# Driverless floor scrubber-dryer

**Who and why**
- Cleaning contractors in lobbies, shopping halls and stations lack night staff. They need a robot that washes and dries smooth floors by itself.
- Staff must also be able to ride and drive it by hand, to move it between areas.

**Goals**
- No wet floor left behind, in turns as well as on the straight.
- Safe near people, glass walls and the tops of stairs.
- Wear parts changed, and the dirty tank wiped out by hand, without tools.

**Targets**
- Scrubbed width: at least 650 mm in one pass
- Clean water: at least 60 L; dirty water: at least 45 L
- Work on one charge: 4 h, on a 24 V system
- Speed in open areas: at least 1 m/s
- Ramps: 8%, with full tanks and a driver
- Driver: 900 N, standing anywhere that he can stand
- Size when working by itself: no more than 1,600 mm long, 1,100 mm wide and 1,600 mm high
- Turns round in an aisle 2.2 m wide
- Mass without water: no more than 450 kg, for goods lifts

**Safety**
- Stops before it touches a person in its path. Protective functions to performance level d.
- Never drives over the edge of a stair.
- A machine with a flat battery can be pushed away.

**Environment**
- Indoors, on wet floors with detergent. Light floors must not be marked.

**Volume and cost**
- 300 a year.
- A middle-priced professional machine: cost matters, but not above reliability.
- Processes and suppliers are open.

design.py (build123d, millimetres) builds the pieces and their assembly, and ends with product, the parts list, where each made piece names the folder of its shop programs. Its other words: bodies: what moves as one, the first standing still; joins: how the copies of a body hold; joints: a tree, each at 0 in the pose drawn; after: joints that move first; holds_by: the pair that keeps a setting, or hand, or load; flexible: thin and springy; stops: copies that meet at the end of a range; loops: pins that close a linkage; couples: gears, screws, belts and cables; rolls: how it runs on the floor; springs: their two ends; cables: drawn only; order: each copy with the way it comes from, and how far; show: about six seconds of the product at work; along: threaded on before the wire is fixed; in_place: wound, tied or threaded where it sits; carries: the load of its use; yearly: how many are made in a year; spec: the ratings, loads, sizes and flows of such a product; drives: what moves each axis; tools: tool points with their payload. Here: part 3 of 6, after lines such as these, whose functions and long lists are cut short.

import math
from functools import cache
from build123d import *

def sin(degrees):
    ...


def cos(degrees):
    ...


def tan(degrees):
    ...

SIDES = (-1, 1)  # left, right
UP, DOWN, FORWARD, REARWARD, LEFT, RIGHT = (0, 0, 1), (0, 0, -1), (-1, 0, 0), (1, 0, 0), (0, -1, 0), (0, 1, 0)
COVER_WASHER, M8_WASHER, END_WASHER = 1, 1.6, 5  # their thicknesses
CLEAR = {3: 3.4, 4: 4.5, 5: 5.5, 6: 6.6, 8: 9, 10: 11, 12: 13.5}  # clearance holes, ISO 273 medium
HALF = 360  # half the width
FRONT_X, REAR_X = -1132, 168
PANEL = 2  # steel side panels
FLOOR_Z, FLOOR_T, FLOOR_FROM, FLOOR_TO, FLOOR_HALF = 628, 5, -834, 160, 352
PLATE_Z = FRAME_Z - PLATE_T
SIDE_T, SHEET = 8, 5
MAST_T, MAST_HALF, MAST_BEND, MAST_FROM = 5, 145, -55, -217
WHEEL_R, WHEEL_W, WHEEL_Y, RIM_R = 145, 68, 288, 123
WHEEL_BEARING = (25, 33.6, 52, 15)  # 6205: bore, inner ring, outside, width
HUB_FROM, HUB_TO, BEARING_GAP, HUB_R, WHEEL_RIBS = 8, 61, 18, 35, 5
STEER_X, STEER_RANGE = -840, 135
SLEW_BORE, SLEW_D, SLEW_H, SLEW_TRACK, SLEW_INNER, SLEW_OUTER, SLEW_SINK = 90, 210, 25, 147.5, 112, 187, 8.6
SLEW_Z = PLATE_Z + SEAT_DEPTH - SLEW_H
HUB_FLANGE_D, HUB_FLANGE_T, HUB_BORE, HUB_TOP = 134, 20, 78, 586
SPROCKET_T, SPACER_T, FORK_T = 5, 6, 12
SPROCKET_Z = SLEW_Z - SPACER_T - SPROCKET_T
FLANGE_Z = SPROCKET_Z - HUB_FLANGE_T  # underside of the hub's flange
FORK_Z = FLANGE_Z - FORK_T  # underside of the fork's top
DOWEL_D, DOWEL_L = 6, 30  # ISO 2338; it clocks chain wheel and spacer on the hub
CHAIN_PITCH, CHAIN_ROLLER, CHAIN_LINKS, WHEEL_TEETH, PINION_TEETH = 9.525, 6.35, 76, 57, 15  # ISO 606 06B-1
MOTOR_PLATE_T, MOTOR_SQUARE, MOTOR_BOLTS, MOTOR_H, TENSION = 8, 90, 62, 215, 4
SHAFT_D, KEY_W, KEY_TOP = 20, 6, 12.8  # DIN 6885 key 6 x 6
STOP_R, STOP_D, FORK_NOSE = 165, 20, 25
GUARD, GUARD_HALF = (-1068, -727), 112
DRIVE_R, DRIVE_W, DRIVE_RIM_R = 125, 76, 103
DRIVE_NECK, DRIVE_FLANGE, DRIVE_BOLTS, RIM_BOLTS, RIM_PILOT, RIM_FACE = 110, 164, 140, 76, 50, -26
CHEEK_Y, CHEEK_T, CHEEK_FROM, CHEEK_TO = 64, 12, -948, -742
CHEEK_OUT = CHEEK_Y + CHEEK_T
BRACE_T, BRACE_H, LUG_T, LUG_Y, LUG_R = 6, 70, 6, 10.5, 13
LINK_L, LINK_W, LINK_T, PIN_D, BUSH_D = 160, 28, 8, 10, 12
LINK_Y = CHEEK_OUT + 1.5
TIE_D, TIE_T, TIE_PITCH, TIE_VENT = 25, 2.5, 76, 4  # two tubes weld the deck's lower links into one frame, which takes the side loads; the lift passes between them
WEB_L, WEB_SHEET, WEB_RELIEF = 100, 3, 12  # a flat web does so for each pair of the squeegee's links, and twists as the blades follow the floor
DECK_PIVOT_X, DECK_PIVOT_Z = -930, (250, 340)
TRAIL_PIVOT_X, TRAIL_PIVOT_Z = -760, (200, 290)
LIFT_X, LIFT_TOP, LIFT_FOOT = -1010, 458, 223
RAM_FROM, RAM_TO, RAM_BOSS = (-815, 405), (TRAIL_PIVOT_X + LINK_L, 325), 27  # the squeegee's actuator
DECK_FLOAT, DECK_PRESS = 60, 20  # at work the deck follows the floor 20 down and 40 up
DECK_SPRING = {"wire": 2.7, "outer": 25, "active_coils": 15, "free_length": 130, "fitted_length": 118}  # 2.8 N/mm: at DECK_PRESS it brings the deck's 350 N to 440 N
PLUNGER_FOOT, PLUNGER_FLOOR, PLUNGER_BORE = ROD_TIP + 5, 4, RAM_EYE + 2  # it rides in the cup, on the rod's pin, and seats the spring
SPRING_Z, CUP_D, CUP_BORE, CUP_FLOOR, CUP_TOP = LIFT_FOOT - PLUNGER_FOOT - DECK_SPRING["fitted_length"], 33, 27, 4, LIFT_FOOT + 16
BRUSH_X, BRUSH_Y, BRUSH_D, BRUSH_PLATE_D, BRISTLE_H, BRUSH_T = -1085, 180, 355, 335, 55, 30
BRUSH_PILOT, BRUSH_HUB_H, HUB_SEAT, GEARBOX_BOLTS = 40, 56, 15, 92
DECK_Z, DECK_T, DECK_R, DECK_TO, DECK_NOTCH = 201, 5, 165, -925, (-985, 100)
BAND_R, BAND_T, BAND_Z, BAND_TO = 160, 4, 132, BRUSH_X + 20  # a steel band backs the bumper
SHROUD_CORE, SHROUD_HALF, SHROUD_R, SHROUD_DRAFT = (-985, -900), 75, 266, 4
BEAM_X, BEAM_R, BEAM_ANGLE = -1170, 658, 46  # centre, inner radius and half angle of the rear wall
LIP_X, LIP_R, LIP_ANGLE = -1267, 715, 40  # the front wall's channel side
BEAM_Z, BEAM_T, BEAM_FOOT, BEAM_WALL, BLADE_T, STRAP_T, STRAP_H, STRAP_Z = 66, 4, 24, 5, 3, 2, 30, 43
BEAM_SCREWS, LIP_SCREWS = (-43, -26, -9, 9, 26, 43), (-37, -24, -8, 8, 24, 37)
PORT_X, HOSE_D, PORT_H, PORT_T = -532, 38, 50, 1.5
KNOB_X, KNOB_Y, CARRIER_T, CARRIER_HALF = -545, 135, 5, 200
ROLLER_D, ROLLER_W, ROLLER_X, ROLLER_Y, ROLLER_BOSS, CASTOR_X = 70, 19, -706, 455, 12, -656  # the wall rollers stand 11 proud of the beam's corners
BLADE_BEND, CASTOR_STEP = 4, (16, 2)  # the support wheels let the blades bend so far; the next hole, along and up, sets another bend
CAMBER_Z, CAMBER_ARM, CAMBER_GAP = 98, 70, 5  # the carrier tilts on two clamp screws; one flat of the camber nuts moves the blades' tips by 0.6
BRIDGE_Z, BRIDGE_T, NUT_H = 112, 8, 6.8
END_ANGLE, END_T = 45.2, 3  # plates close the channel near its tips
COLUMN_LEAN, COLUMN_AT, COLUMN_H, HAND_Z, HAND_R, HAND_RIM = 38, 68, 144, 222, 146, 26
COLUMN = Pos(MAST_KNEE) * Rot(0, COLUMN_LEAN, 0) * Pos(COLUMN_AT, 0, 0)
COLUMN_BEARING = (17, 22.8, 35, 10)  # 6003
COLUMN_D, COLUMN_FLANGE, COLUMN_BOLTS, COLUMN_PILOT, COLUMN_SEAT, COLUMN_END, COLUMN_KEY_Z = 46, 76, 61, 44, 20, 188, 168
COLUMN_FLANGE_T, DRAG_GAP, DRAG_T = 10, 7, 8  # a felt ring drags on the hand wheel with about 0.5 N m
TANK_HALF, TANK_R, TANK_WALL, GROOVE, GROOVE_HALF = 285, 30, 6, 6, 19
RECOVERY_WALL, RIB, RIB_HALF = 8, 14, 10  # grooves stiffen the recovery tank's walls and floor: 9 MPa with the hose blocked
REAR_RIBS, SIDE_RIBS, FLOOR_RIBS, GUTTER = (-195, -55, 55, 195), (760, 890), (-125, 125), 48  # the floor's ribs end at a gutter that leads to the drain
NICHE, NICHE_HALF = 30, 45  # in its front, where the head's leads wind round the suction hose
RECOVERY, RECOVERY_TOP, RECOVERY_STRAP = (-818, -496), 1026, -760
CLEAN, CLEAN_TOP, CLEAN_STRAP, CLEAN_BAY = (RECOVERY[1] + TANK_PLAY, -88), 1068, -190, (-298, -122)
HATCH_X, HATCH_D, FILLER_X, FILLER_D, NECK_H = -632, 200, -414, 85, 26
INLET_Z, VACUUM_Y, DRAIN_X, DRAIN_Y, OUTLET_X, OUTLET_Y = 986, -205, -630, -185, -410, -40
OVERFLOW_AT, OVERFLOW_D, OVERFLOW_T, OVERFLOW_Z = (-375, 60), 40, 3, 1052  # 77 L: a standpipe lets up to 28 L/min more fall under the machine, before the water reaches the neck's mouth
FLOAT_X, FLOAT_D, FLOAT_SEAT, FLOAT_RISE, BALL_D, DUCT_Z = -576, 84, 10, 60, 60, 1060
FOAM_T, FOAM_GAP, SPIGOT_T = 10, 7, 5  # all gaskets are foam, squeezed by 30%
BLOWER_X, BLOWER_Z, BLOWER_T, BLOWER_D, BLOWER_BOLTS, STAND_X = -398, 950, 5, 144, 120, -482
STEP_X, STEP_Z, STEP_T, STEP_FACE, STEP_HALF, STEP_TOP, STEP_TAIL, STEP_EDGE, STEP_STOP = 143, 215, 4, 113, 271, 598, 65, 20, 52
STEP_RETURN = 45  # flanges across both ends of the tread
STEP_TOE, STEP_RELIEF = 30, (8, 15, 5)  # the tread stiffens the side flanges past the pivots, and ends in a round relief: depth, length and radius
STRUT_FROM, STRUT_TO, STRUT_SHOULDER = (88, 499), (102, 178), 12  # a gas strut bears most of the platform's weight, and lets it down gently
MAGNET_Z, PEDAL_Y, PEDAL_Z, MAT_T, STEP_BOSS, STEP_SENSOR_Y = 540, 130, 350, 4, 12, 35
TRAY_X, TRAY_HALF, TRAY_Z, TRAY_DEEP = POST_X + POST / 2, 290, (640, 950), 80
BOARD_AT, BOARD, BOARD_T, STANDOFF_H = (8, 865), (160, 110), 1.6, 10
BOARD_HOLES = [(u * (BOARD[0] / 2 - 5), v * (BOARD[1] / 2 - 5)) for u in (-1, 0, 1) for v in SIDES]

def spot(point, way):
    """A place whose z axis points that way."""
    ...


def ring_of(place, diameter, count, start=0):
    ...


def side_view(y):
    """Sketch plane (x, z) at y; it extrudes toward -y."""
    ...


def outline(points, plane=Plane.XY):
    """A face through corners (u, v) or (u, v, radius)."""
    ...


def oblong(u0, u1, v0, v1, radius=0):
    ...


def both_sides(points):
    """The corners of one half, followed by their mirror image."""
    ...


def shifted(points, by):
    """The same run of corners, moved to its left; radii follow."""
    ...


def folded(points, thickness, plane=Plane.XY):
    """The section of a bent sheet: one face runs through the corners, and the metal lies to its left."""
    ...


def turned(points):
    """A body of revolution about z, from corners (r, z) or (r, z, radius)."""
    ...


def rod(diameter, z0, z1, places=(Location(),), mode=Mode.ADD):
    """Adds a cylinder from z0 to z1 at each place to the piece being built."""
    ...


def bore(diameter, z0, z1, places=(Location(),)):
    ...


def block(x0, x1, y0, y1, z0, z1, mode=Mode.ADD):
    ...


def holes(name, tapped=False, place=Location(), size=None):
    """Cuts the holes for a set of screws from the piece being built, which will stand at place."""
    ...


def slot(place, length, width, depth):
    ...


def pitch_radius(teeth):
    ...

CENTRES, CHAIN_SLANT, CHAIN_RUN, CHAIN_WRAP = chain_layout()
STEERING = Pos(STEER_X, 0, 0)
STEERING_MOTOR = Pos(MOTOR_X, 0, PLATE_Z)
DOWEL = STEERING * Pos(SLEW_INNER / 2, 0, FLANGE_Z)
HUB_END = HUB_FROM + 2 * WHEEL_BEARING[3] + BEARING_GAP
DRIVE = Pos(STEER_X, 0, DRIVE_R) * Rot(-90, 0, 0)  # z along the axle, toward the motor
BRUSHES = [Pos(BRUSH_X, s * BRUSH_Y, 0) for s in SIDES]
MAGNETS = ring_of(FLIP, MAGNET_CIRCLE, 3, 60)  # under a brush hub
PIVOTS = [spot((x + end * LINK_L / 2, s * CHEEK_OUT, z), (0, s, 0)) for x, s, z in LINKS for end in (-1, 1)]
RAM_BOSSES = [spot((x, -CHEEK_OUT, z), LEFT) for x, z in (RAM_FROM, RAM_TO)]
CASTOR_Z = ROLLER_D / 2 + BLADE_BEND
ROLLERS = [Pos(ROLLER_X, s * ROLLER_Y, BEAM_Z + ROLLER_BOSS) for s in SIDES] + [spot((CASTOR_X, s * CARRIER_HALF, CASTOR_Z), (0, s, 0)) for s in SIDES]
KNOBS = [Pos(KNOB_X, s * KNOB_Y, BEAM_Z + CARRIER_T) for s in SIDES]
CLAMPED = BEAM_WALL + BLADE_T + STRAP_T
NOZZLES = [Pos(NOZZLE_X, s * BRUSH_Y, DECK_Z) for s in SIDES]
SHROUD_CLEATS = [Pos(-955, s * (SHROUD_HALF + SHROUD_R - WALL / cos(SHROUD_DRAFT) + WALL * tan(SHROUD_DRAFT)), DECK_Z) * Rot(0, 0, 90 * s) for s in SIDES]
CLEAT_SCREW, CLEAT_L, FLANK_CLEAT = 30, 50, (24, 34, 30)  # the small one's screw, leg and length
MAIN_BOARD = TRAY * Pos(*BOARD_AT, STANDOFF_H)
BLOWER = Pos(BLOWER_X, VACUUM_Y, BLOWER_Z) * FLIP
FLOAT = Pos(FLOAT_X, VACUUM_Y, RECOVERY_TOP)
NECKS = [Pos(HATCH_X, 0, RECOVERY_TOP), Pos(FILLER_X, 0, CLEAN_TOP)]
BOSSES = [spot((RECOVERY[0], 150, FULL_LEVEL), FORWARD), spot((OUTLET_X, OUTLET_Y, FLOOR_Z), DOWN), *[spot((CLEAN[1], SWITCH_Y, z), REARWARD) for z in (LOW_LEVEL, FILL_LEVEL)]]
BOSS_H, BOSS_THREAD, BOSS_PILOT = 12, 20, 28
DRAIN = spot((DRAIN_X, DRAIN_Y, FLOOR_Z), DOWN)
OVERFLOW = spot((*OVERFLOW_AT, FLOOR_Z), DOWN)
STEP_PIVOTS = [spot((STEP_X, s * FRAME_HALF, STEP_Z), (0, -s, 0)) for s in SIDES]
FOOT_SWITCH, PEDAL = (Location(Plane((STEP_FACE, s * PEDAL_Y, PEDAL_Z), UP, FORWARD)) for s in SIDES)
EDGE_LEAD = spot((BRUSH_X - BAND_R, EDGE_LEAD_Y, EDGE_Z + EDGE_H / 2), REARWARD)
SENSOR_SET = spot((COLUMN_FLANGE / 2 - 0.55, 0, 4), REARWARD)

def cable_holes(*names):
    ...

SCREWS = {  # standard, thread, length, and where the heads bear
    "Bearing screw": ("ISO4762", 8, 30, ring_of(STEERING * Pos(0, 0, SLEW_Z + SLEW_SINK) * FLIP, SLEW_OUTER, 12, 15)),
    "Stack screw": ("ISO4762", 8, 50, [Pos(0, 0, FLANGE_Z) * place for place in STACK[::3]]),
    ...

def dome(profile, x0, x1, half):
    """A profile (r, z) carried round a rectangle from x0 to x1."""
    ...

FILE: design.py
def make_platform():
    back, root, bend = REAR_X - 2, STEP_Z - STEP_TOE, 2 * STEP_T + 1
    web, tip, lip = STEP_X - STEP_EDGE, STEP_TOP - bend, STEP_FACE + STEP_RETURN
    deep, long, radius = STEP_RELIEF
    edge = [(STEP_FACE, tip), (STEP_FACE, root), (web + deep, root, radius), (web, root - long), (web, STEP_Z - STEP_TAIL, 4), (STEP_X + 5, STEP_Z - STEP_TAIL, 10), (back, root - long, 30), (back, tip, 15)]
    with BuildPart() as platform:
        extrude(folded([(back, STEP_HALF), (STEP_FACE, STEP_HALF, bend), (STEP_FACE, -STEP_HALF, bend), (back, -STEP_HALF)], STEP_T), amount=STEP_TOP)
        extrude(outline(edge, Plane.XZ), amount=HALF, both=True, mode=Mode.INTERSECT)
        extrude(folded([(lip, STEP_TOP), (STEP_FACE, STEP_TOP, bend), (STEP_FACE, root - bend, bend), (lip, root - bend)], STEP_T, Plane.XZ), amount=STEP_HALF - bend - 6, both=True)
        bore(PIN_D + 0.3, 0, 3 * STEP_T, STEP_PIVOTS)
        slot(Location(Plane((STEP_FACE, -120, STEP_TOP - 50), RIGHT, REARWARD)), 110, 26, 2 * STEP_T)  # hand hold
        holes("Pedal screw")
    return platform.part


def make_strut_lug():
    """It stands on the tread's front right corner; its origin is the strut's pivot."""
    r, heel = STEP_FACE - STRUT_TO[0], STEP_Z - STRUT_TO[1]
    with BuildPart() as plate:
        extrude(outline([(r, heel), (0, heel, 4), (-r, r, 10), (-r, -r, 10), (r, -r, 4)], side_view(CHEEK_T)), amount=CHEEK_T)
        bore(8, 0, CHEEK_T, [spot((0, 0, 0), RIGHT)])
    return plate.part


def make_mat():
    with BuildPart() as mat:
        extrude(outline(oblong(-250, 250, STEP_Z + 50, MAGNET_Z - 18, 15), Plane.YZ.offset(STEP_FACE)), amount=-MAT_T)
        for place in (PEDAL, FOOT_SWITCH):
            extrude(outline(oblong(-58, 58, -38, 38, 6), Plane(place)), amount=MAT_T, mode=Mode.SUBTRACT)
    return mat.part


# Rear wheels

RIM_T, WEB_T = 9, 8
WHEEL_PARTING, WHEEL_SPACER = 41, (32, 26)


def wheel_section(stock=0):
    """Half the section of the cast centre; stock is what the lathe takes off."""
    lean, inner = tan(2), RIM_R - RIM_T
    hub_top, web_hub, web_rim = HUB_TO + stock, WHEEL_PARTING + 2, WHEEL_PARTING + WEB_T - 1
    rim = [(RIM_R + stock, -stock), *([(RIM_R + stock + 1.5, WHEEL_PARTING)] if stock else []), (RIM_R + stock, WHEEL_W + stock)]
    return [(0, HUB_FROM - stock), (HUB_R - stock * lean, HUB_FROM - stock), (HUB_R + (web_hub - WEB_T - HUB_FROM) * lean, web_hub - WEB_T, 6), (inner - 1.5, web_rim - WEB_T, 6), (inner + stock * lean, -stock), *rim,
            (inner + stock * 2 * lean, WHEEL_W + stock), (inner - 1.5, web_rim, 8), (HUB_R + 1, web_hub, 8), (HUB_R - stock * lean, hub_top), (0, hub_top)]


def wheel_blank(stock=0):
    top = HUB_TO - 6
    rib = outline([(-4.5, WHEEL_PARTING), (4.5, WHEEL_PARTING), (3, top, 2.5), (-3, top, 2.5)], Plane.YZ.offset(HUB_R - 5))
    with BuildPart() as blank:
        add(turned(wheel_section(stock)))
        with PolarLocations(0, WHEEL_RIBS):
            add(extrude(rib, amount=RIM_R - HUB_R, mode=Mode.PRIVATE))
        fillet(blank.edges(Select.NEW), 2)
    return blank.part


def bearing_bore(bearing, z0, shoulders, z1):
    """A bore with a lead-in and an N7 seat at each end; shoulders locate the bearings both ways."""
    seat, land = bearing[2] / 2 - 0.01, bearing[2] / 2 - 4
    return [(seat + 0.5, z0), (seat, z0 + 0.5), (seat, shoulders[0]), (land, shoulders[0]), (land, shoulders[1]), (seat, shoulders[1]), (seat, z1 - 0.5), (seat + 0.5, z1)]


WHEEL_BORE = bearing_bore(WHEEL_BEARING, HUB_FROM, (HUB_FROM + WHEEL_BEARING[3], HUB_END - WHEEL_BEARING[3]), HUB_TO)


def make_wheel_centre():
    with BuildPart() as centre:
        add(wheel_blank())
        add(turned([(0, HUB_FROM), *WHEEL_BORE, (0, HUB_TO)]), mode=Mode.SUBTRACT)
    return centre.part


def tyre(seat, tread, width):
    """Rubber that is vulcanised onto a rim, whose corners (r, z) are seat."""
    crown, slope = 150, 5
    peak = tread + crown / cos(slope) - crown
    shoulder = peak - width / 2 * tan(slope)
    return turned([(shoulder, 0, 9), (peak, width / 2, crown), (shoulder, width, 9), *seat[::-1]])


def make_rear_tyre():
    return tyre([(RIM_R, 0), (RIM_R, WHEEL_W)], WHEEL_R, WHEEL_W)


HUB_CAP = ([(25.5, -5), (25.9, -4.6), (25.9, 0), (31, 0), (31, 4), (27, 8)], [(20, -5), (20, 5)])
CAP_RING, CAP_GROOVE = (49, 2), (48.8, -3.8, -1.1)  # an O-ring, squeezed by 20%, holds the cap and keeps water from the bearings


def make_hub_cap():
    outer, inner = HUB_CAP
    (root, low, high), r = CAP_GROOVE, outer[1][0]
    return turned([*outer[:2], (r, low), (root / 2, low), (root / 2, high), (r, high), *outer[2:], (0, outer[-1][1]), (0, inner[-1][1]), *inner[::-1]])


def tube(outside, inside, length):
    with BuildPart() as part:
        rod(outside, 0, length)
        bore(inside, 0, length)
    return part.part


def make_wheel_spacer():
    return tube(*WHEEL_SPACER, BEARING_GAP)


# Steering

STEERING_HUB = [(SLEW_BORE / 2 - 0.8, FORK_Z + 2), (SLEW_BORE / 2 - 0.02, FORK_Z + 3), (SLEW_BORE / 2 - 0.02, FLANGE_Z), (HUB_FLANGE_D / 2, FLANGE_Z), (HUB_FLANGE_D / 2, SPROCKET_Z),
                (SLEW_BORE / 2 - 0.02, SPROCKET_Z), (SLEW_BORE / 2 - 0.02, HUB_TOP - 1), (SLEW_BORE / 2 - 0.8, HUB_TOP)]
HUB_WAY = [(HUB_BORE / 2 + 2, FORK_Z + 2), (HUB_BORE / 2, FORK_Z + 4), (HUB_BORE / 2, HUB_TOP - 2), (HUB_BORE / 2 + 2, HUB_TOP)]


def stack_holes(z, dowel):
    """The holes of a ring in the steering stack that will lie at height z."""
    for name in ("Stack screw", "Fork screw"):
        holes(name, place=STEERING * Pos(0, 0, z))
    bore(dowel, 0, DOWEL_L + 2, [(STEERING * Pos(0, 0, z)).inverse() * DOWEL])


def make_steering_hub():
    with BuildPart() as hub:
        add(turned([*STEERING_HUB, *HUB_WAY[::-1]]))
        stack_holes(0, DOWEL_D)
    return hub.part


COLLAR_SEAT, COLLAR_H, COLLAR_R = 6, 9, 52
COLLAR_BORE = [(SLEW_BORE / 2 + 0.4, -COLLAR_SEAT), (SLEW_BORE / 2 - 0.07, 0.5 - COLLAR_SEAT), (SLEW_BORE / 2 - 0.07, 0), (HUB_BORE / 2, 0)]
COLLAR_MOUTH = [(HUB_BORE / 2, 2), (HUB_BORE / 2 + 2, COLLAR_H - 2.5), (HUB_BORE / 2 + 7, COLLAR_H)]


def make_hub_collar():
    """A bell mouth that keeps the leads off the hub's edge."""
    return turned([*COLLAR_BORE, *COLLAR_MOUTH, (COLLAR_R - 1, COLLAR_H), (COLLAR_R, COLLAR_H - 1), (COLLAR_R, -COLLAR_SEAT)])


def tooth_gaps(teeth, start=0):
    """The gaps of an ISO 606 sprocket: a seat for the roller between two flanks."""
    r, seat = pitch_radius(teeth), CHAIN_ROLLER / 2 + 0.2
    lip, tip = (r - seat * cos(62), seat * sin(62)), (r + 3.2, seat + 1.5)
    with BuildSketch() as gap:
        with BuildLine():
            ThreePointArc(lip, (r - seat, 0), (lip[0], -lip[1]))
            Polyline((lip[0], -lip[1]), (tip[0], -tip[1]), tip, lip)
        make_face()
    with BuildSketch() as gaps:
        with PolarLocations(0, teeth, start):
            add(gap.sketch)
    return gaps.sketch


def make_chain_wheel():
    start = 90 + CHAIN_SLANT + (2 * CHAIN_RUN + CHAIN_WRAP) * 360 / WHEEL_TEETH
    with BuildPart() as wheel:
        rod(2 * pitch_radius(WHEEL_TEETH) + 5, 0, SPROCKET_T)
        extrude(tooth_gaps(WHEEL_TEETH, start), amount=SPROCKET_T, mode=Mode.SUBTRACT)
        bore(SLEW_BORE + 0.3, 0, SPROCKET_T)
        stack_holes(SPROCKET_Z, DOWEL_D + 0.3)
    return wheel.part


def make_fork_spacer():
    with BuildPart() as spacer:
        add(tube(HUB_FLANGE_D, SLEW_BORE + 0.4, SPACER_T))
        stack_holes(SLEW_Z - SPACER_T, DOWEL_D + 0.3)
    return spacer.part


def make_motor_plate():
    """It hangs under the steering plate, so that the pinion sits close to the gearbox."""
    home = STEERING_MOTOR * Pos(0, 0, -MOTOR_PLATE_T)
    with BuildPart() as plate:
        extrude(outline(oblong(-42, 42, -85, 85, 10)), amount=MOTOR_PLATE_T)
        bore(50.3, 0, MOTOR_PLATE_T)
        holes("Motor screw", place=home)
        for place in SCREWS["Tension screw"][3]:
            slot(home.inverse() * place, CLEAR[8] + 2 * TENSION, CLEAR[8], 2 * MOTOR_PLATE_T)
    return plate.part


@cache
def make_left_guard():
    """Half of the chain's case; each half slides out to its own side."""
    low, top, bend = FLANGE_Z + 3, PLATE_Z - PANEL, 2 * PANEL
    line = [(-GUARD_HALF - 30, top), (-GUARD_HALF - PANEL, top, PANEL), (-GUARD_HALF - PANEL, low, bend), (-1, low)]
    with BuildPart() as guard:
        extrude(folded(line, PANEL, Plane.YZ.offset(GUARD[0] + bend)), amount=GUARD[1] - GUARD[0] - 2 * bend)
        for ends in ([(GUARD[0], top), (GUARD[0], low, bend), (GUARD[0] + bend + 1, low)], [(GUARD[1] - bend - 1, low), (GUARD[1], low, bend), (GUARD[1], top)]):
            extrude(folded(ends, PANEL, side_view(-1)), amount=GUARD_HALF - 2 * bend)
        bore(HUB_FLANGE_D + 18, low, low + PANEL, [STEERING])
        holes("Guard screw")
    return guard.part


def make_right_guard():
    with BuildPart() as guard:
        add(mirror(make_left_guard(), Plane.XZ, mode=Mode.PRIVATE))
    return guard.part


# Fork


def make_fork_top():
    half = CHEEK_OUT + 8
    edge = both_sides([(CHEEK_TO + 4, -half, 8), (CHEEK_FROM - 4, -half, 8), (CHEEK_FROM - 4, -40, 10), (CHEEK_FROM - 30, -FORK_NOSE, 10), (LIFT_X - 25, -FORK_NOSE, 8)])
    with BuildPart() as top:
        extrude(outline(edge, Plane.XY.offset(FORK_Z)), amount=FORK_T)
        bore(SLEW_BORE + 0.4, FORK_Z, FLANGE_Z, [STEERING])
        for place in SCREWS["Stack screw"][3]:  # notches for their heads
            slot(place * Pos(-5, 0), 23.5, 13.5, FORK_T)
        holes("Fork screw")
    return top.part


def cheek(lower_edge, y):
    with BuildPart() as plate:
        extrude(outline([(CHEEK_FROM, FORK_Z), (CHEEK_FROM, DECK_PIVOT_Z[0] - 25, 20), *lower_edge, (CHEEK_TO, FORK_Z)], side_view(y)), amount=CHEEK_T)
        bore(8, 1, -CHEEK_T - 1, PIVOTS)
        cable_holes("Cheek grommet")
    return plate.part


def make_drive_cheek():
    foot, reach = DRIVE_R - 30, DRIVE_FLANGE / 2 + 6
    with BuildPart() as plate:
        add(cheek([(STEER_X - reach, DRIVE_R + 60, 20), (STEER_X - reach, foot, 10), (CHEEK_TO, foot, 10)], CHEEK_OUT))
        bore(DRIVE_NECK + 0.5, 0, HALF, [DRIVE])
        block(STEER_X - DRIVE_NECK / 2 - 0.25, STEER_X + DRIVE_NECK / 2 + 0.25, 0, HALF, 0, DRIVE_R, Mode.SUBTRACT)
        holes("Drive screw", True)
    return plate.part


def make_free_cheek():
    with BuildPart() as plate:
        add(cheek([(STEER_X, TRAIL_PIVOT_Z[0] - 20, 30), (CHEEK_TO, TRAIL_PIVOT_Z[0] - 20, 15)], -CHEEK_Y))
        extrude(outline(oblong(STEER_X - 55, STEER_X + 45, 245, 370, 30), side_view(-CHEEK_Y)), amount=CHEEK_T, mode=Mode.SUBTRACT)
        bore(CLEAR[8], 1, -CHEEK_T, RAM_BOSSES[:1])
    return plate.part


BRACES = [Pos(CHEEK_FROM + 28, 0, 262), Pos(CHEEK_TO - 14, 0, FORK_Z - BRACE_H)]


def make_brace():
    with BuildPart() as brace:
        block(0, BRACE_T, -CHEEK_Y, CHEEK_Y, 0, BRACE_H)
    return brace.part


def lug(height, thickness, hole):
    """An eye at the origin, whose foot lies height below it."""
    with BuildPart() as eye:
        with BuildSketch(Plane.XZ):
            Circle(LUG_R + 3)
            add(outline([(-LUG_R - 3, 0), (-LUG_R - 8, -height), (LUG_R + 8, -height), (LUG_R + 3, 0)]))
            Circle(hole / 2, mode=Mode.SUBTRACT)
        extrude(amount=thickness / 2, both=True)
    return eye.part


def make_fork_lug():
    return lug(FORK_Z - LIFT_TOP, LUG_T, PIN_D + 0.25)

def make_castor_lug():
    (along, up), drop = CASTOR_STEP, BEAM_Z - CASTOR_Z
    with BuildPart() as plate:
        with BuildSketch(Plane.XZ):
            add(outline([(-along - 11, drop), (-along - 11, -14, 10), (along + 11, -14, 10), (along + 11, drop)]))
            with Locations(*[(k * along, k * up) for k in (-1, 0, 1)]):
                Circle(4, mode=Mode.SUBTRACT)
        extrude(amount=CHEEK_T / 2, both=True)
    return plate.part


def boss_profile(length):
    return [(10.5, 0), (11, 0.5), (11, length - 0.5), (10.5, length)]


def boss(length):
    return turned([(4, 0), *boss_profile(length), (4, length)])


def make_ram_boss():
    return boss(RAM_BOSS)


def make_step_boss():
    return boss(STEP_BOSS)


def make_beam_boss():
    return boss(ROLLER_BOSS)


DRIVE_RIM = [(DRIVE_RIM_R - 1, -DRIVE_W / 2), (DRIVE_RIM_R, 1 - DRIVE_W / 2), (DRIVE_RIM_R, DRIVE_W / 2 - 1), (DRIVE_RIM_R - 1, DRIVE_W / 2)]
DRIVE_WELL = [(RIM_PILOT / 2 + 0.02, -DRIVE_W / 2), (RIM_PILOT / 2 + 0.02, RIM_FACE), (DRIVE_RIM_R - 10, RIM_FACE), (DRIVE_RIM_R - 10, DRIVE_W / 2)]


def make_drive_rim():
    with BuildPart() as rim:
        add(turned([*DRIVE_RIM, *DRIVE_WELL[::-1]]))
        holes("Rim screw", place=DRIVE)
    return rim.part


def make_drive_tyre():
    return tyre([(r, z + DRIVE_W / 2) for r, z in DRIVE_RIM], DRIVE_R, DRIVE_W)


def make_link():
    with BuildPart() as link:
        with BuildSketch(Plane.XZ):
            SlotCenterToCenter(LINK_L, LINK_W)
            with GridLocations(LINK_L, 0, 2, 1):
                Circle(BUSH_D / 2, mode=Mode.SUBTRACT)
        extrude(amount=LINK_T / 2, both=True)
    return link.part


def make_link_tube():
    with BuildPart() as tie:
        rod(TIE_D, -LINK_Y, LINK_Y)
        bore(TIE_D - 2 * TIE_T, -LINK_Y, LINK_Y)
        bore(TIE_VENT, 0, TIE_D, [Rot(0, -90, 0)])
    return tie.part


def make_link_web():
    with BuildPart() as web:
        with BuildSketch():
            Rectangle(WEB_L, 2 * LINK_Y)
            with GridLocations(WEB_L, 0, 2, 1):  # reliefs, for the drive wheel
                RectangleRounded(2 * WEB_RELIEF, DRIVE_W + 40, WEB_RELIEF - 1, mode=Mode.SUBTRACT)
        extrude(amount=WEB_SHEET / 2, both=True)
    return web.part


# Brush deck


def make_deck():
    half, (notch_x0, notch_half) = BRUSH_Y + DECK_R, DECK_NOTCH
    edge = both_sides([(notch_x0, -notch_half, 15), (DECK_TO, -notch_half, 10), (DECK_TO, -half, 15), (BRUSH_X - DECK_R, -half, DECK_R - 1)])
    with BuildPart() as deck:
        extrude(outline(edge, Plane.XY.offset(DECK_Z)), amount=-DECK_T)
        bore(50.3, 0, DECK_Z, BRUSHES)
        bore(CLEAR[12], 0, -DECK_T, NOZZLES)
        bore(CUP_D + 0.4, 0, DECK_Z, [Pos(LIFT_X, 0)])
        slot(Pos(LIFT_X, 0, DECK_Z) * Rot(0, 0, 90), CUP_D + 24, 18, DECK_T)  # the lift's pin passes here
        cable_holes("Deck grommet")
        holes("Gearbox screw")
        holes("Shroud screw")
        holes("Bumper screw", True)
        holes("Manifold screw", True)
    return deck.part


def round_the_brushes(radius):
    """A run of corners in front of both brushes."""
    return [(BAND_TO, BRUSH_Y + radius), (BRUSH_X - radius, BRUSH_Y + radius, radius), (BRUSH_X - radius, -BRUSH_Y - radius, radius), (BAND_TO, -BRUSH_Y - radius)]


def make_bumper_band():
    with BuildPart() as band:
        extrude(folded(round_the_brushes(BAND_R), BAND_T, Plane.XY.offset(BAND_Z)), amount=DECK_Z - DECK_T - BAND_Z)
        bore(14, -1, BAND_T + 1, [EDGE_LEAD])
    return band.part


SPRING_CUP = [(CUP_D / 2 - 1, -CUP_FLOOR), (CUP_D / 2, 1 - CUP_FLOOR), (CUP_D / 2, CUP_TOP - SPRING_Z)]
CUP_DRAIN, CUP_PLAY = 8, 0.6  # the play on each side of plunger and pin is twice what the weld pulls
CUP_SLOT, CUP_SLOT_L = PIN_D + 2 * CUP_PLAY, DECK_FLOAT + PIN_D + 0.1
CUP_SLOT_Z = LIFT_FOOT - DECK_FLOAT / 2 - SPRING_Z


def make_spring_cup():
    """The lift's pin raises the deck by the upper end of the slot, and runs free in it at work."""
    top = SPRING_CUP[-1][1]
    with BuildPart() as cup:
        add(turned([(CUP_DRAIN / 2, -CUP_FLOOR), *SPRING_CUP, (CUP_BORE / 2 + 0.5, top), (CUP_BORE / 2, top - 0.5), (CUP_BORE / 2, 0), (CUP_DRAIN / 2, 0)]))
        slot(Location(Plane((0, 0, CUP_SLOT_Z), UP, RIGHT)), CUP_SLOT_L, CUP_SLOT, CUP_D)
    return cup.part


PLUNGER_R, PLUNGER_PIN = CUP_BORE / 2 - CUP_PLAY, PIN_D + 0.1
PLUNGER = [(PLUNGER_R - 1, -PLUNGER_FOOT), (PLUNGER_R, 1 - PLUNGER_FOOT), (PLUNGER_R, CUP_TOP - LIFT_FOOT)]


def make_deck_plunger():
    top, floor = PLUNGER[-1][1], PLUNGER_FLOOR - PLUNGER_FOOT
    with BuildPart() as plunger:
        add(turned([(CUP_DRAIN / 2, -PLUNGER_FOOT), *PLUNGER, (PLUNGER_BORE / 2, top), (PLUNGER_BORE / 2, floor), (CUP_DRAIN / 2, floor)]))
        bore(PLUNGER_PIN, -CUP_D, CUP_D, [spot((0, 0, 0), RIGHT)])
    return plunger.part


def make_deck_spring():
    return tube(DECK_SPRING["outer"], DECK_SPRING["outer"] - 2 * DECK_SPRING["wire"], DECK_SPRING["fitted_length"])


def upright(foot, width, heights, top):
    """A plate with tapped pivots on x = 0, standing on z = foot."""
    with BuildPart() as plate:
        extrude(outline([(-width, foot), (width, foot), (17, heights[0] + 10), (17, top, 16), (-17, top, 16), (-17, heights[0] + 10)], Plane.XZ), amount=CHEEK_T / 2, both=True)
        bore(8, -CHEEK_T, CHEEK_T, [spot((0, 0, z), RIGHT) for z in heights])
    return plate.part


def make_tower():
    return upright(DECK_Z, 42, DECK_PIVOT_Z, DECK_PIVOT_Z[1] + 17)


def make_shroud_cleat():
    with BuildPart() as cleat:
        extrude(folded([(-36, 0), (0, 0, 2 * SHEET), (-50 * tan(SHROUD_DRAFT), 50)], SHEET, Plane.XZ), amount=CLEAT_L / 2, both=True)
        holes("Shroud screw", True, SHROUD_CLEATS[0])
    return cleat.part


BRUSH_HUB = [(BRUSH_PILOT / 2 - 1, -10), (BRUSH_PILOT / 2, -9), (BRUSH_PILOT / 2, 0), (45, 0), (45, 14), (22.5, 14), (22.5, BRUSH_HUB_H - 1), (21.5, BRUSH_HUB_H)]
BRUSH_HUB_BORE = [(13, -10), (13, HUB_SEAT), (SHAFT_D / 2, HUB_SEAT), (SHAFT_D / 2, BRUSH_HUB_H - 0.5), (SHAFT_D / 2 + 0.5, BRUSH_HUB_H)]


def make_brush_hub():
    with BuildPart() as hub:
        add(turned([*BRUSH_HUB, *BRUSH_HUB_BORE[::-1]]))
        block(0, KEY_TOP, -KEY_W / 2, KEY_W / 2, HUB_SEAT, BRUSH_HUB_H, Mode.SUBTRACT)
        bore(6, 0, -BRUSH_HUB[4][1], MAGNETS)
    return hub.part


def make_end_washer():
    return tube(25, 8.5, END_WASHER)


# Squeegee


def make_carrier():
    back, front = KNOB_X + 20, CASTOR_X - 28
    edge = both_sides([(PORT_X - 30, -27, 12), (back, -27, 4), (back, -KNOB_Y - 30, 6), (RAM_TO[0], -CARRIER_HALF, 20), (front, -CARRIER_HALF, 5)])
    with BuildPart() as carrier:
        extrude(outline(edge, Plane.XY.offset(BEAM_Z)), amount=CARRIER_T)
        for knob in KNOBS:  # open slots let the beam go when it strikes something
            slot(knob * Pos(20, 0), 40 + CLEAR[8], CLEAR[8], 2 * CARRIER_T)
        holes("Camber screw")
    return carrier.part


def make_carrier_side():
    with BuildPart() as side:
        add(upright(BEAM_Z + CARRIER_T + CAMBER_GAP, 30, (*TRAIL_PIVOT_Z, RAM_TO[1]), RAM_TO[1] + 18))
        bore(8, -CHEEK_T, CHEEK_T, [spot((0, 0, CAMBER_Z), RIGHT)])
    return side.part


def make_camber_lug():
    return lug(CAMBER_Z - BEAM_Z - CARRIER_T, LUG_T, CLEAR[8])


def make_camber_bridge():
    """It ties the carrier's sides together; two nuts set its tongue on the camber screw."""
    edge = both_sides([(20, -CHEEK_Y), (-20, -CHEEK_Y), (-20, -40, 10), (-CAMBER_ARM - 14, -12, 8)])
    with BuildPart() as bridge:
        extrude(outline(edge), amount=BRIDGE_T)
        bore(CLEAR[10], 0, BRIDGE_T, [Pos(-CAMBER_ARM, 0)])
    return bridge.part


def arc_strip(radius, thickness, angle, z0, z1, screws, hole, edge=0):
    """A strip rolled round the z axis, with radial holes at STRAP_Z."""
    with BuildPart() as strip:
        revolve(Rot(0, 0, -angle) * outline(oblong(radius, radius + thickness, z0, z1, edge), Plane.XZ), Axis.Z, 2 * angle)
        bore(hole, -2, thickness + 2, [Rot(0, 0, a) * spot((radius, 0, STRAP_Z), REARWARD) for a in screws])
    return strip.part


STRAP_EDGE = 0.5  # the straps are handled at each change of blades, and are rolled from round-edge flat bar
STRAP_SPAN = (STRAP_Z - STRAP_H / 2, STRAP_Z + STRAP_H / 2)
STRIPS = {  # inner radius, thickness, half angle, from z, to z, screws, hole
    "Beam wall": (BEAM_R, BEAM_WALL, BEAM_ANGLE, BEAM_FOOT, BEAM_Z - BEAM_T, BEAM_SCREWS, 5),
    "Rear blade": (BEAM_R + BEAM_WALL, BLADE_T, BEAM_ANGLE, 0, BEAM_Z - BEAM_T - 3, BEAM_SCREWS, 7),
    "Rear strap": (BEAM_R + BEAM_WALL + BLADE_T, STRAP_T, BEAM_ANGLE - 1.5, *STRAP_SPAN, BEAM_SCREWS, 7),
    "Beam lip": (LIP_R - BEAM_WALL, BEAM_WALL, LIP_ANGLE, BEAM_FOOT, BEAM_Z - BEAM_T, LIP_SCREWS, 5),
    "Front blade": (LIP_R - BEAM_WALL - BLADE_T, BLADE_T, LIP_ANGLE + 1, 0, BEAM_Z - BEAM_T - 3, LIP_SCREWS, 7),
    "Front strap": (LIP_R - CLAMPED, STRAP_T, LIP_ANGLE - 1, *STRAP_SPAN, LIP_SCREWS, 7),
}
NOTCHES, NOTCH_W, NOTCH_H = range(-32, 33, 8), 6, 10  # in the front blade


def make_beam_wall():
    return arc_strip(*STRIPS["Beam wall"])


def make_rear_blade():
    return arc_strip(*STRIPS["Rear blade"])


def make_rear_strap():
    return arc_strip(*STRIPS["Rear strap"], STRAP_EDGE)


def make_beam_lip():
    return arc_strip(*STRIPS["Beam lip"])


def make_front_blade():
    with BuildPart() as blade:
        add(arc_strip(*STRIPS["Front blade"]))
        with Locations(*[Rot(0, 0, a) * Pos(LIP_R, 0) for a in NOTCHES]):
            Box(40, NOTCH_W, 2 * NOTCH_H, mode=Mode.SUBTRACT)
    return blade.part


def make_front_strap():
    return arc_strip(*STRIPS["Front strap"], STRAP_EDGE)


def make_beam_top():
    outer, inner = BEAM_R + BEAM_WALL + BLADE_T, LIP_R - BEAM_WALL - BLADE_T
    back = [(BEAM_X + outer * cos(a), outer * sin(a)) for a in (-BEAM_ANGLE, 0, BEAM_ANGLE)]
    front = [(LIP_X + inner * cos(a), inner * sin(a)) for a in (LIP_ANGLE + 0.5, 0, -LIP_ANGLE - 0.5)]
    with BuildPart() as top:
        with BuildSketch(Plane.XY.offset(BEAM_Z)):
            with BuildLine():
                ThreePointArc(*back)
                Line(back[-1], front[0])
                ThreePointArc(*front)
                Line(front[-1], back[0])
            make_face()
        extrude(amount=-BEAM_T)
        bore(HOSE_D - 2 * PORT_T, 0, BEAM_Z, [Pos(PORT_X, 0)])
        bore(CLEAR[8], 0, -CARRIER_T - BEAM_T, KNOBS)
        bore(CLEAR[8], 0, -ROLLER_BOSS - BEAM_T, ROLLERS[:2])
    return top.part


END_R = math.sqrt(LIP_R ** 2 - ((BEAM_X - LIP_X) * sin(END_ANGLE)) ** 2) - (BEAM_X - LIP_X) * cos(END_ANGLE)  # where the lip lies there
BEAM_ENDS = [Pos(BEAM_X, 0) * Rot(0, 0, s * END_ANGLE) for s in SIDES]


def make_beam_end():
    with BuildPart() as end:
        block(END_R + 0.2, BEAM_R - 0.05, -END_T / 2, END_T / 2, BEAM_FOOT, BEAM_Z - BEAM_T)
    return end.part


def make_suction_port():
    return tube(HOSE_D, HOSE_D - 2 * PORT_T, PORT_H)


ROLLER = [(ROLLER_D / 2 - 3, 0), (ROLLER_D / 2, 3), (ROLLER_D / 2, ROLLER_W - 3), (ROLLER_D / 2 - 3, ROLLER_W)]


def make_roller():
    return turned([(PIN_D / 2 + 0.1, 0), *ROLLER, (PIN_D / 2 + 0.1, ROLLER_W)])


# Column

COLUMN_TUBE = [(COLUMN_PILOT / 2 - 0.5, -MAST_T), (COLUMN_PILOT / 2, 0.5 - MAST_T), (COLUMN_PILOT / 2, 0), (COLUMN_FLANGE / 2, 0), (COLUMN_FLANGE / 2, COLUMN_FLANGE_T), (COLUMN_D / 2, COLUMN_FLANGE_T), (COLUMN_D / 2, COLUMN_H - 1), (COLUMN_D / 2 - 1, COLUMN_H)]
COLUMN_SEATS = (COLUMN_SEAT, COLUMN_H - COLUMN_BEARING[3])
COLUMN_BORE = bearing_bore(COLUMN_BEARING, -MAST_T, (COLUMN_SEAT + COLUMN_BEARING[3], COLUMN_SEATS[1]), COLUMN_H)
COLUMN_SHAFT = [(10.5, COLUMN_SEAT - 8), (11, COLUMN_SEAT - 7.5), (11, COLUMN_SEAT), (8.49, COLUMN_SEAT), (8.49, COLUMN_END - 1), (7.5, COLUMN_END)]
COLUMN_SPACER, COLUMN_THREAD = (22, 18), 19
COLUMN_KEY = (25, 5, 3)  # DIN 6885 A 5 x 5 x 25, and its depth in the shaft


def make_column_housing():
    with BuildPart() as housing:
        add(turned([*COLUMN_TUBE, *COLUMN_BORE[::-1]]))
        holes("Column screw", place=COLUMN)
        bore(4, 1, -22, [SENSOR_SET])
    return housing.part


KEY_SEAT = Location(Plane((COLUMN_BEARING[0] / 2 - COLUMN_KEY[2], 0, COLUMN_KEY_Z), UP, REARWARD))


def make_column_shaft():
    with BuildPart() as shaft:
        add(turned([(0, COLUMN_SHAFT[0][1]), *COLUMN_SHAFT, (0, COLUMN_END)]))
        slot(KEY_SEAT * Pos(0, 0, 5), *COLUMN_KEY[:2], 5)
        bore(8, COLUMN_END, COLUMN_END - COLUMN_THREAD)
        bore(6.8, COLUMN_END, COLUMN_END - COLUMN_THREAD - 3)
        bore(6.1, COLUMN_SHAFT[0][1], COLUMN_SHAFT[0][1] + 3)
    return shaft.part


def make_column_spacer():
    return tube(*COLUMN_SPACER, COLUMN_SEATS[1] - COLUMN_SEAT - COLUMN_BEARING[3])


def make_drag_ring():
    return tube(COLUMN_D - 2, COLUMN_BEARING[2] + 1, DRAG_T)


# Tanks


def groove(plane, place, half, depth, inset):
    """The section of a groove in a face; place lies on it, with y pointing out."""
    rim = half + (depth + 4) / tan(35)
    return plane * place * outline(shifted([(rim, 4), (half, -depth, 6), (-half, -depth, 6), (-rim, 4)], inset))


def tank_block(plan, top, inset):
    """A tank's outside, or its inside at inset, without its grooves; a corner's third number is -1 where it is hollow."""
    with BuildPart() as body:
        extrude(outline([(*p[:2], TANK_R + 1 - inset * p[2]) for p in plan], Plane.XY.offset(FLOOR_Z + inset)), amount=top - FLOOR_Z - 2 * inset)
        fillet(body.edges().group_by(Axis.Z)[0] + body.edges().group_by(Axis.Z)[-1], TANK_R - inset)
    return body.part


def floor_rib(inset):
    """A groove in the underside that comes from one end wall and dies out at the gutter."""
    section = shifted([(RIB_HALF + (RIB + 4) / tan(35) - 2, -4), (RIB_HALF - 2, RIB, 6), (0, RIB)], -inset)
    return dome(section, GUTTER, HALF, 2)


@cache
def recovery_body(inset):
    (front, rear), waist = RECOVERY, (FLOOR_Z + RECOVERY_TOP) / 2
    upright, across = Plane.XY.offset(waist), Plane.YZ.offset(DRAIN_X)
    grooves = [groove(upright, Pos(front, 0) * Rot(0, 0, 90), NICHE_HALF, NICHE, inset)]
    grooves += [groove(upright, Pos(rear, y) * Rot(0, 0, -90), RIB_HALF, RIB, inset) for y in REAR_RIBS]
    grooves += [groove(across, Pos(s * TANK_HALF, z) * Rot(0, 0, -90 * s), RIB_HALF, RIB, inset) for s in SIDES for z in SIDE_RIBS]
    with BuildPart() as body:
        add(tank_block([(x, y, 1) for x, y in oblong(front + inset, rear - inset, inset - TANK_HALF, TANK_HALF - inset)], RECOVERY_TOP, inset))
        for section in grooves:
            extrude(section, amount=HALF, both=True, mode=Mode.SUBTRACT)
            fillet(body.edges(Select.NEW), RECOVERY_WALL + 2 - inset)
        for place in (Pos(DRAIN_X, y, FLOOR_Z) * Rot(0, 0, turn) for y in FLOOR_RIBS for turn in (0, 180)):
            add(place * floor_rib(inset), mode=Mode.SUBTRACT)
            fillet(body.edges(Select.NEW), RECOVERY_WALL + 2 - inset)
    return body.part


@cache
def clean_body(inset):
    """One groove across the top takes the strap, and one across each end stiffens it."""
    x0, x1, half, bay_x, bay_y = CLEAN[0] + inset, CLEAN[1] - inset, TANK_HALF - inset, CLEAN_BAY[0] + inset, CLEAN_BAY[1] + inset
    waist = (FLOOR_Z + CLEAN_TOP) / 2
    with BuildPart() as body:
        add(tank_block([(x0, bay_y, 1), (bay_x, bay_y, -1), (bay_x, -half, 1), (x1, -half, 1), (x1, half, 1), (x0, half, 1)], CLEAN_TOP, inset))
        for place in (Pos(CLEAN_STRAP, CLEAN_TOP), Pos(CLEAN[0], waist) * Rot(0, 0, 90), Pos(CLEAN[1], waist) * Rot(0, 0, -90)):
            extrude(groove(Plane.XZ, place, GROOVE_HALF, GROOVE, inset), amount=HALF, both=True, mode=Mode.SUBTRACT)
    return body.part


ELBOW = spot((RECOVERY[0] + NICHE, 0, INLET_Z), FORWARD)
TANK_PORTS = {  # place and diameter of each opening
    "Recovery tank": [(NECKS[0], HATCH_D - 9.5), (FLOAT, FLOAT_D + 6), (ELBOW, HOSE_D + 0.5), (BOSSES[0], BOSS_PILOT + 0.5), (DRAIN, HOSE_D - 6)],
    "Clean tank": [(NECKS[1], FILLER_D - 9.5), (OVERFLOW, OVERFLOW_D + 0.4), *[(place, BOSS_PILOT + 0.5) for place in BOSSES[1:]]],
}


def tank(body, wall, ports):
    with BuildPart() as shell:
        add(body(0))
        add(body(wall), mode=Mode.SUBTRACT)
        for place, d in ports:
            bore(d, 1, -wall - 2, [place])
    return shell.part


def make_recovery_tank():
    return tank(recovery_body, RECOVERY_WALL, TANK_PORTS["Recovery tank"])


def make_clean_tank():
    return tank(clean_body, TANK_WALL, TANK_PORTS["Clean tank"])


NECK_PITCH, NECK_THREAD, NECK_FLANGE, BREATHER = 3, (10, NECK_H - 2), 4, 3
CAP_T, CAP_THREAD, FLUTES, FLUTE_D, FLUTE_DEPTH, FLUTE_Z = 8, (NECK_THREAD[0] + 3, NECK_THREAD[1] - 1), 12, 20, 3, NECK_H - 8


def neck_profile(d):
    """A spin-welded neck with a pilot and an outside thread of diameter d, and its bore."""
    r = d / 2
    outer = [(r - 5, -TANK_WALL), (r - 5, 0), (r + 5, 0), (r + 5, NECK_FLANGE), (r - 2.5, NECK_FLANGE), (r - 2.5, NECK_THREAD[0]), (r, NECK_THREAD[0]), (r, NECK_THREAD[1]), (r - 2, NECK_H)]
    return outer, [(r - 8, -TANK_WALL), (r - 8, NECK_H - 1), (r - 7, NECK_H)]


def cap_profile(d):
    """Its cap, drawn hand tight; 1 mm further on it stops on the neck's flange, with the gasket squeezed by 40%."""
    r, skirt, floor = d / 2, NECK_FLANGE + 1, NECK_H + FOAM_GAP
    return [(r + 7, skirt), (r + 7, floor + CAP_T - 3), (r + 4, floor + CAP_T)], [(r + 1.5, skirt), (r + 1.5, CAP_THREAD[0]), (r, CAP_THREAD[0]), (r, CAP_THREAD[1]), (r + 0.5, CAP_THREAD[1]), (r + 0.5, floor)]


def neck(d):
    outer, inner = neck_profile(d)
    return turned([*outer, *inner[::-1]])


def flutes(d):
    return ring_of(Location(), 2 * (cap_profile(d)[0][0][0] - FLUTE_DEPTH) + FLUTE_D, FLUTES)


def cap(d):
    outer, inner = cap_profile(d)
    with BuildPart() as part:
        add(turned([*outer, (0, outer[-1][1]), (0, inner[-1][1]), *inner[::-1]]))
        bore(FLUTE_D, FLUTE_Z, outer[-1][1], flutes(d))  # a grip for the fingers
    return part.part


def make_hatch_neck():
    return neck(HATCH_D)


def make_hatch_cap():
    return cap(HATCH_D)


def make_hatch_gasket():
    return tube(HATCH_D - 1, HATCH_D - 22, FOAM_T)


def make_filler_gasket():
    return tube(FILLER_D - 1, FILLER_D - 22, FOAM_T)


def make_filler_neck():
    return neck(FILLER_D)


def make_filler_cap():
    with BuildPart() as part:
        add(cap(FILLER_D))
        bore(BREATHER, 0, 2 * NECK_H)
    return part.part


SPIGOT = [(40, 0), (40, SPIGOT_T), (HOSE_D / 2, SPIGOT_T), (HOSE_D / 2, 38), (HOSE_D / 2 + 0.5, 38), (HOSE_D / 2 + 0.5, 40), (HOSE_D / 2 - 1, 45)]  # with a barb
TANK_BOSS = [(BOSS_PILOT / 2, -TANK_WALL), (BOSS_PILOT / 2, 0), (21, 0), (21, BOSS_H - 1), (20, BOSS_H)]
BOSS_RING, BOSS_RECESS = (20, 2.5), [(13.3, BOSS_H), (13.3, BOSS_H - 2)]  # an O-ring, squeezed by 20%


def make_spigot():
    return turned([(HOSE_D / 2 - 3, 0), *SPIGOT, (HOSE_D / 2 - 3, SPIGOT[-1][1])])


def make_tank_boss():
    return turned([(BOSS_THREAD / 2, -TANK_WALL), *TANK_BOSS, *BOSS_RECESS, (BOSS_THREAD / 2, BOSS_RECESS[1][1])])


OVERFLOW_ENDS = (FLOOR_Z - OVERFLOW_Z, 2 * FLOOR_T)


def make_overflow_pipe():
    with BuildPart() as standpipe:
        rod(OVERFLOW_D, *OVERFLOW_ENDS)
        bore(OVERFLOW_D - 2 * OVERFLOW_T, *OVERFLOW_ENDS)
    return standpipe.part


def make_blower_stand():
    bend, half = BLOWER_T + 6, 76
    line = [(BLOWER_X + half, BLOWER_Z + BLOWER_T), (STAND_X, BLOWER_Z + BLOWER_T, bend), (STAND_X, FLOOR_Z, bend), (STAND_X + 50, FLOOR_Z)]
    with BuildPart() as stand:
        extrude(folded(line, BLOWER_T, side_view(VACUUM_Y)), amount=half, both=True)
        bore(HOSE_D + 2, 1, -BLOWER_T, [BLOWER])
        holes("Blower screw")
        holes("Stand screw", True)
    return stand.part


# Electronics

STANDOFFS = [MAIN_BOARD * Pos(u, v, -STANDOFF_H) for u, v in BOARD_HOLES]


def make_electronics_tray():
    low, high = TRAY_Z
    line = [(TRAY_X + TRAY_DEEP, high), (TRAY_X, high, 2 * SHEET + 1), (TRAY_X, low, 2 * SHEET + 1), (TRAY_X + 30, low)]
    with BuildPart() as tray:
        extrude(folded(line, SHEET, Plane.XZ), amount=TRAY_HALF, both=True)
        bore(3, 0, -SHEET, STANDOFFS)
        holes("Unit screw", True)
        holes("Tray screw")
    return tray.part


def make_main_board():
    with BuildPart() as board:
        extrude(outline(oblong(-BOARD[0] / 2, BOARD[0] / 2, -BOARD[1] / 2, BOARD[1] / 2)), amount=BOARD_T)
        bore(3.2, 0, BOARD_T, [Pos(u, v) for u, v in BOARD_HOLES])
    return board.part


# Standard parts


def hexagon(across, z0, z1, mode=Mode.ADD):
    with BuildSketch(Plane.XY.offset(z0)) as sketch:
        RegularPolygon(across / 2, 6, major_radius=False)
    extrude(sketch.sketch, amount=z1 - z0, mode=mode)


@cache
def make_screw(standard, d, length):
    key = {3: 2.5, 4: 3, 5: 4, 6: 5, 8: 6, 10: 8}[d]
    with BuildPart() as screw:
        rod(d, -length, 0)
        if standard == "ISO4762":
            rod({3: 5.5, 4: 7, 5: 8.5, 6: 10, 8: 13}[d], 0, d)
            hexagon(key, 0.45 * d, d, Mode.SUBTRACT)
        elif standard == "ISO7380":
            r, high = {4: 3.8, 5: 4.75, 6: 5.25}[d], 0.55 * d
            add(turned([(0, 0), (r, 0), (r, 0.15 * high), (0.85 * r, 0.5 * high), (0.45 * r, high), (0, high)]))
            hexagon(key - 1, 0.3 * high, high, Mode.SUBTRACT)
        else:
            hexagon(*{5: (8, 0, 3.5), 8: (13, 0, 5.3), 10: (16, 0, 6.4)}[d])
    return screw.part


def make_shoulder_screw(length):  # ISO 7379
    with BuildPart() as screw:
        rod(8, -13, 0)
        rod(PIN_D - 0.04, 0, length)
        rod(16, length, length + 7)
        hexagon(5, length + 3, length + 7, Mode.SUBTRACT)
    return screw.part


def make_roller_screw():
    """A shoulder screw with a fluted head, which needs no tool."""
    with BuildPart() as screw:
        rod(8, -13, 0)
        rod(PIN_D - 0.04, 0, 20)
        rod(28, 20, 30)
        bore(6, 20, 30, ring_of(Location(), 30, 8))
    return screw.part


def make_set_screw(d, length):
    with BuildPart() as screw:
        rod(d, -length, 0)
        hexagon(d / 2, -d * 0.4, 0, Mode.SUBTRACT)
    return screw.part


def make_wing_screw():  # DIN 316 M5 x 10
    with BuildPart() as screw:
        rod(5, -10, 0)
        add(turned([(0, 0), (5.5, 0), (4.5, 6.5), (0, 6.5)]))
        extrude(outline([(-3, 1.5), (3, 1.5), (13, 6, 2.5), (13, 13, 2.5), (7, 13, 2.5), (0, 5), (-7, 13, 2.5), (-13, 13, 2.5), (-13, 6, 2.5)], Plane.YZ), amount=1.4, both=True)
    return screw.part


def make_star_knob():  # DIN 6336, 40 with an M8 x 20 stud
    with BuildPart() as knob:
        rod(8, -20, 0)
        rod(14, 0, 13)
        rod(40, 13, 26)
        bore(11, 13, 26, ring_of(Location(), 44, 7))
    return knob.part


def make_lock_nut(d):  # ISO 10511
    flats, height, collar, overall = {4: (7, 3.2, 6.4, 5), 6: (10, 5.2, 9.2, 7)}[d]
    with BuildPart() as nut:
        hexagon(flats, 0, height)
        rod(collar, height, overall)
        bore(d, 0, overall)
    return nut.part


def make_nut(d, flats, height):  # ISO 4032, ISO 4035
    with BuildPart() as nut:
        hexagon(flats, 0, height)
        bore(d, 0, height)
    return nut.part


def make_o_ring(inside, cord):
    with BuildPart() as ring:
        Torus((inside + cord) / 2, cord / 2)
    return ring.part


def make_rod_bush():
    with BuildPart() as bush:
        rod(BUSH_D, -9.9, 9.9)
        bore(PIN_D + 0.05, -9.9, 9.9)
    return bush.part


def make_dowel():  # ISO 2338
    with BuildPart() as dowel:
        rod(DOWEL_D, 0, DOWEL_L)
        chamfer(dowel.edges().filter_by(GeomType.CIRCLE), 0.6)
    return dowel.part


def make_bush():
    with BuildPart() as bush:
        rod(18, 0, 1)
        rod(BUSH_D, 1, LINK_T + 1)
        bore(PIN_D + 0.06, 0, LINK_T + 1)
    return bush.part


PIN_GRIP = 2 * (LUG_Y + LUG_T)


def make_clevis_pin():
    with BuildPart() as pin:
        rod(16, 0, 3)
        rod(PIN_D, -PIN_GRIP - 0.3, 0)
        rod(8, -PIN_GRIP - 1.4, 0)
        rod(PIN_D, -PIN_GRIP - 5, -PIN_GRIP - 1.4)
    return pin.part


def make_e_clip():  # DIN 6799, 8
    with BuildPart() as clip:
        add(tube(16, 8, 1))
        block(0, 9, -3.3, 3.3, 0, 1, Mode.SUBTRACT)
    return clip.part


def make_inner_ring(size):
    return tube(size[1], size[0], size[3])


def make_outer_ring(size):
    return tube(size[2], size[1] + 0.1, size[3])


def make_key():
    with BuildPart() as key:
        with BuildSketch():
            SlotOverall(*COLUMN_KEY[:2])
        extrude(amount=COLUMN_KEY[1])
    return key.part


def make_magnet():
    with BuildPart() as magnet:
        rod(6, 0, 3)
    return magnet.part


def make_standoff():
    with BuildPart() as standoff:
        hexagon(5.5, 0, STANDOFF_H)
        rod(3, -6, 0)
        bore(3, 3, STANDOFF_H)
    return standoff.part


def make_grommet(hole, wall):
    r = hole / 2
    return turned([(r - 3, -wall - 2), (r, -wall - 2), (r + 1.4, -wall), (r, -wall), (r, 0), (r + 3, 0), (r + 3, 2, 1), (r - 3, 2)])


def barb(d, z0, z1, place=Location()):
    """Adds a hose tail to the piece being built."""
    steps = [z0 + (z1 - z0) * k / 3 for k in range(4)]
    add(place * turned([(d / 2 - 1.5, z0), *[p for a, b in zip(steps, steps[1:]) for p in ((d / 2 + 0.5, a), (d / 2 - 0.3, b))], (d / 2 - 1.5, z1)]))


NOZZLE_THREAD = 12


def make_nozzle():
    with BuildPart() as fitting:
        rod(12, -NOZZLE_THREAD, 0)
        hexagon(17, 0, 6)
        barb(8, 6, 28)
        bore(5, -NOZZLE_THREAD, 6)
    return fitting.part


# Bought units: outsides only


def slew_ring(r0, r1, groove):
    p, h, c = SLEW_TRACK / 2, 7, SLEW_H / 2
    return turned([(r0, 0), (r1, 0), (r1, c - h), (p + groove, c - h), (p + groove + h, c), (p + groove, c + h), (r1, c + h), (r1, SLEW_H), (r0, SLEW_H)])


def make_slew_outer():
    with BuildPart() as ring:
        add(slew_ring(SLEW_D / 2, SLEW_TRACK / 2 + 0.3, 0.2))
        places = ring_of(Location(), SLEW_OUTER, 12, 15)
        bore(CLEAR[8], 0, SLEW_H, places)
        bore(14, 0, SLEW_SINK, places)
    return ring.part


def make_slew_inner():
    with BuildPart() as ring:
        add(slew_ring(SLEW_BORE / 2, SLEW_TRACK / 2 - 0.3, 0))
        bore(8, 0, SLEW_H, ring_of(Location(), SLEW_INNER, 12, 15))
    return ring.part
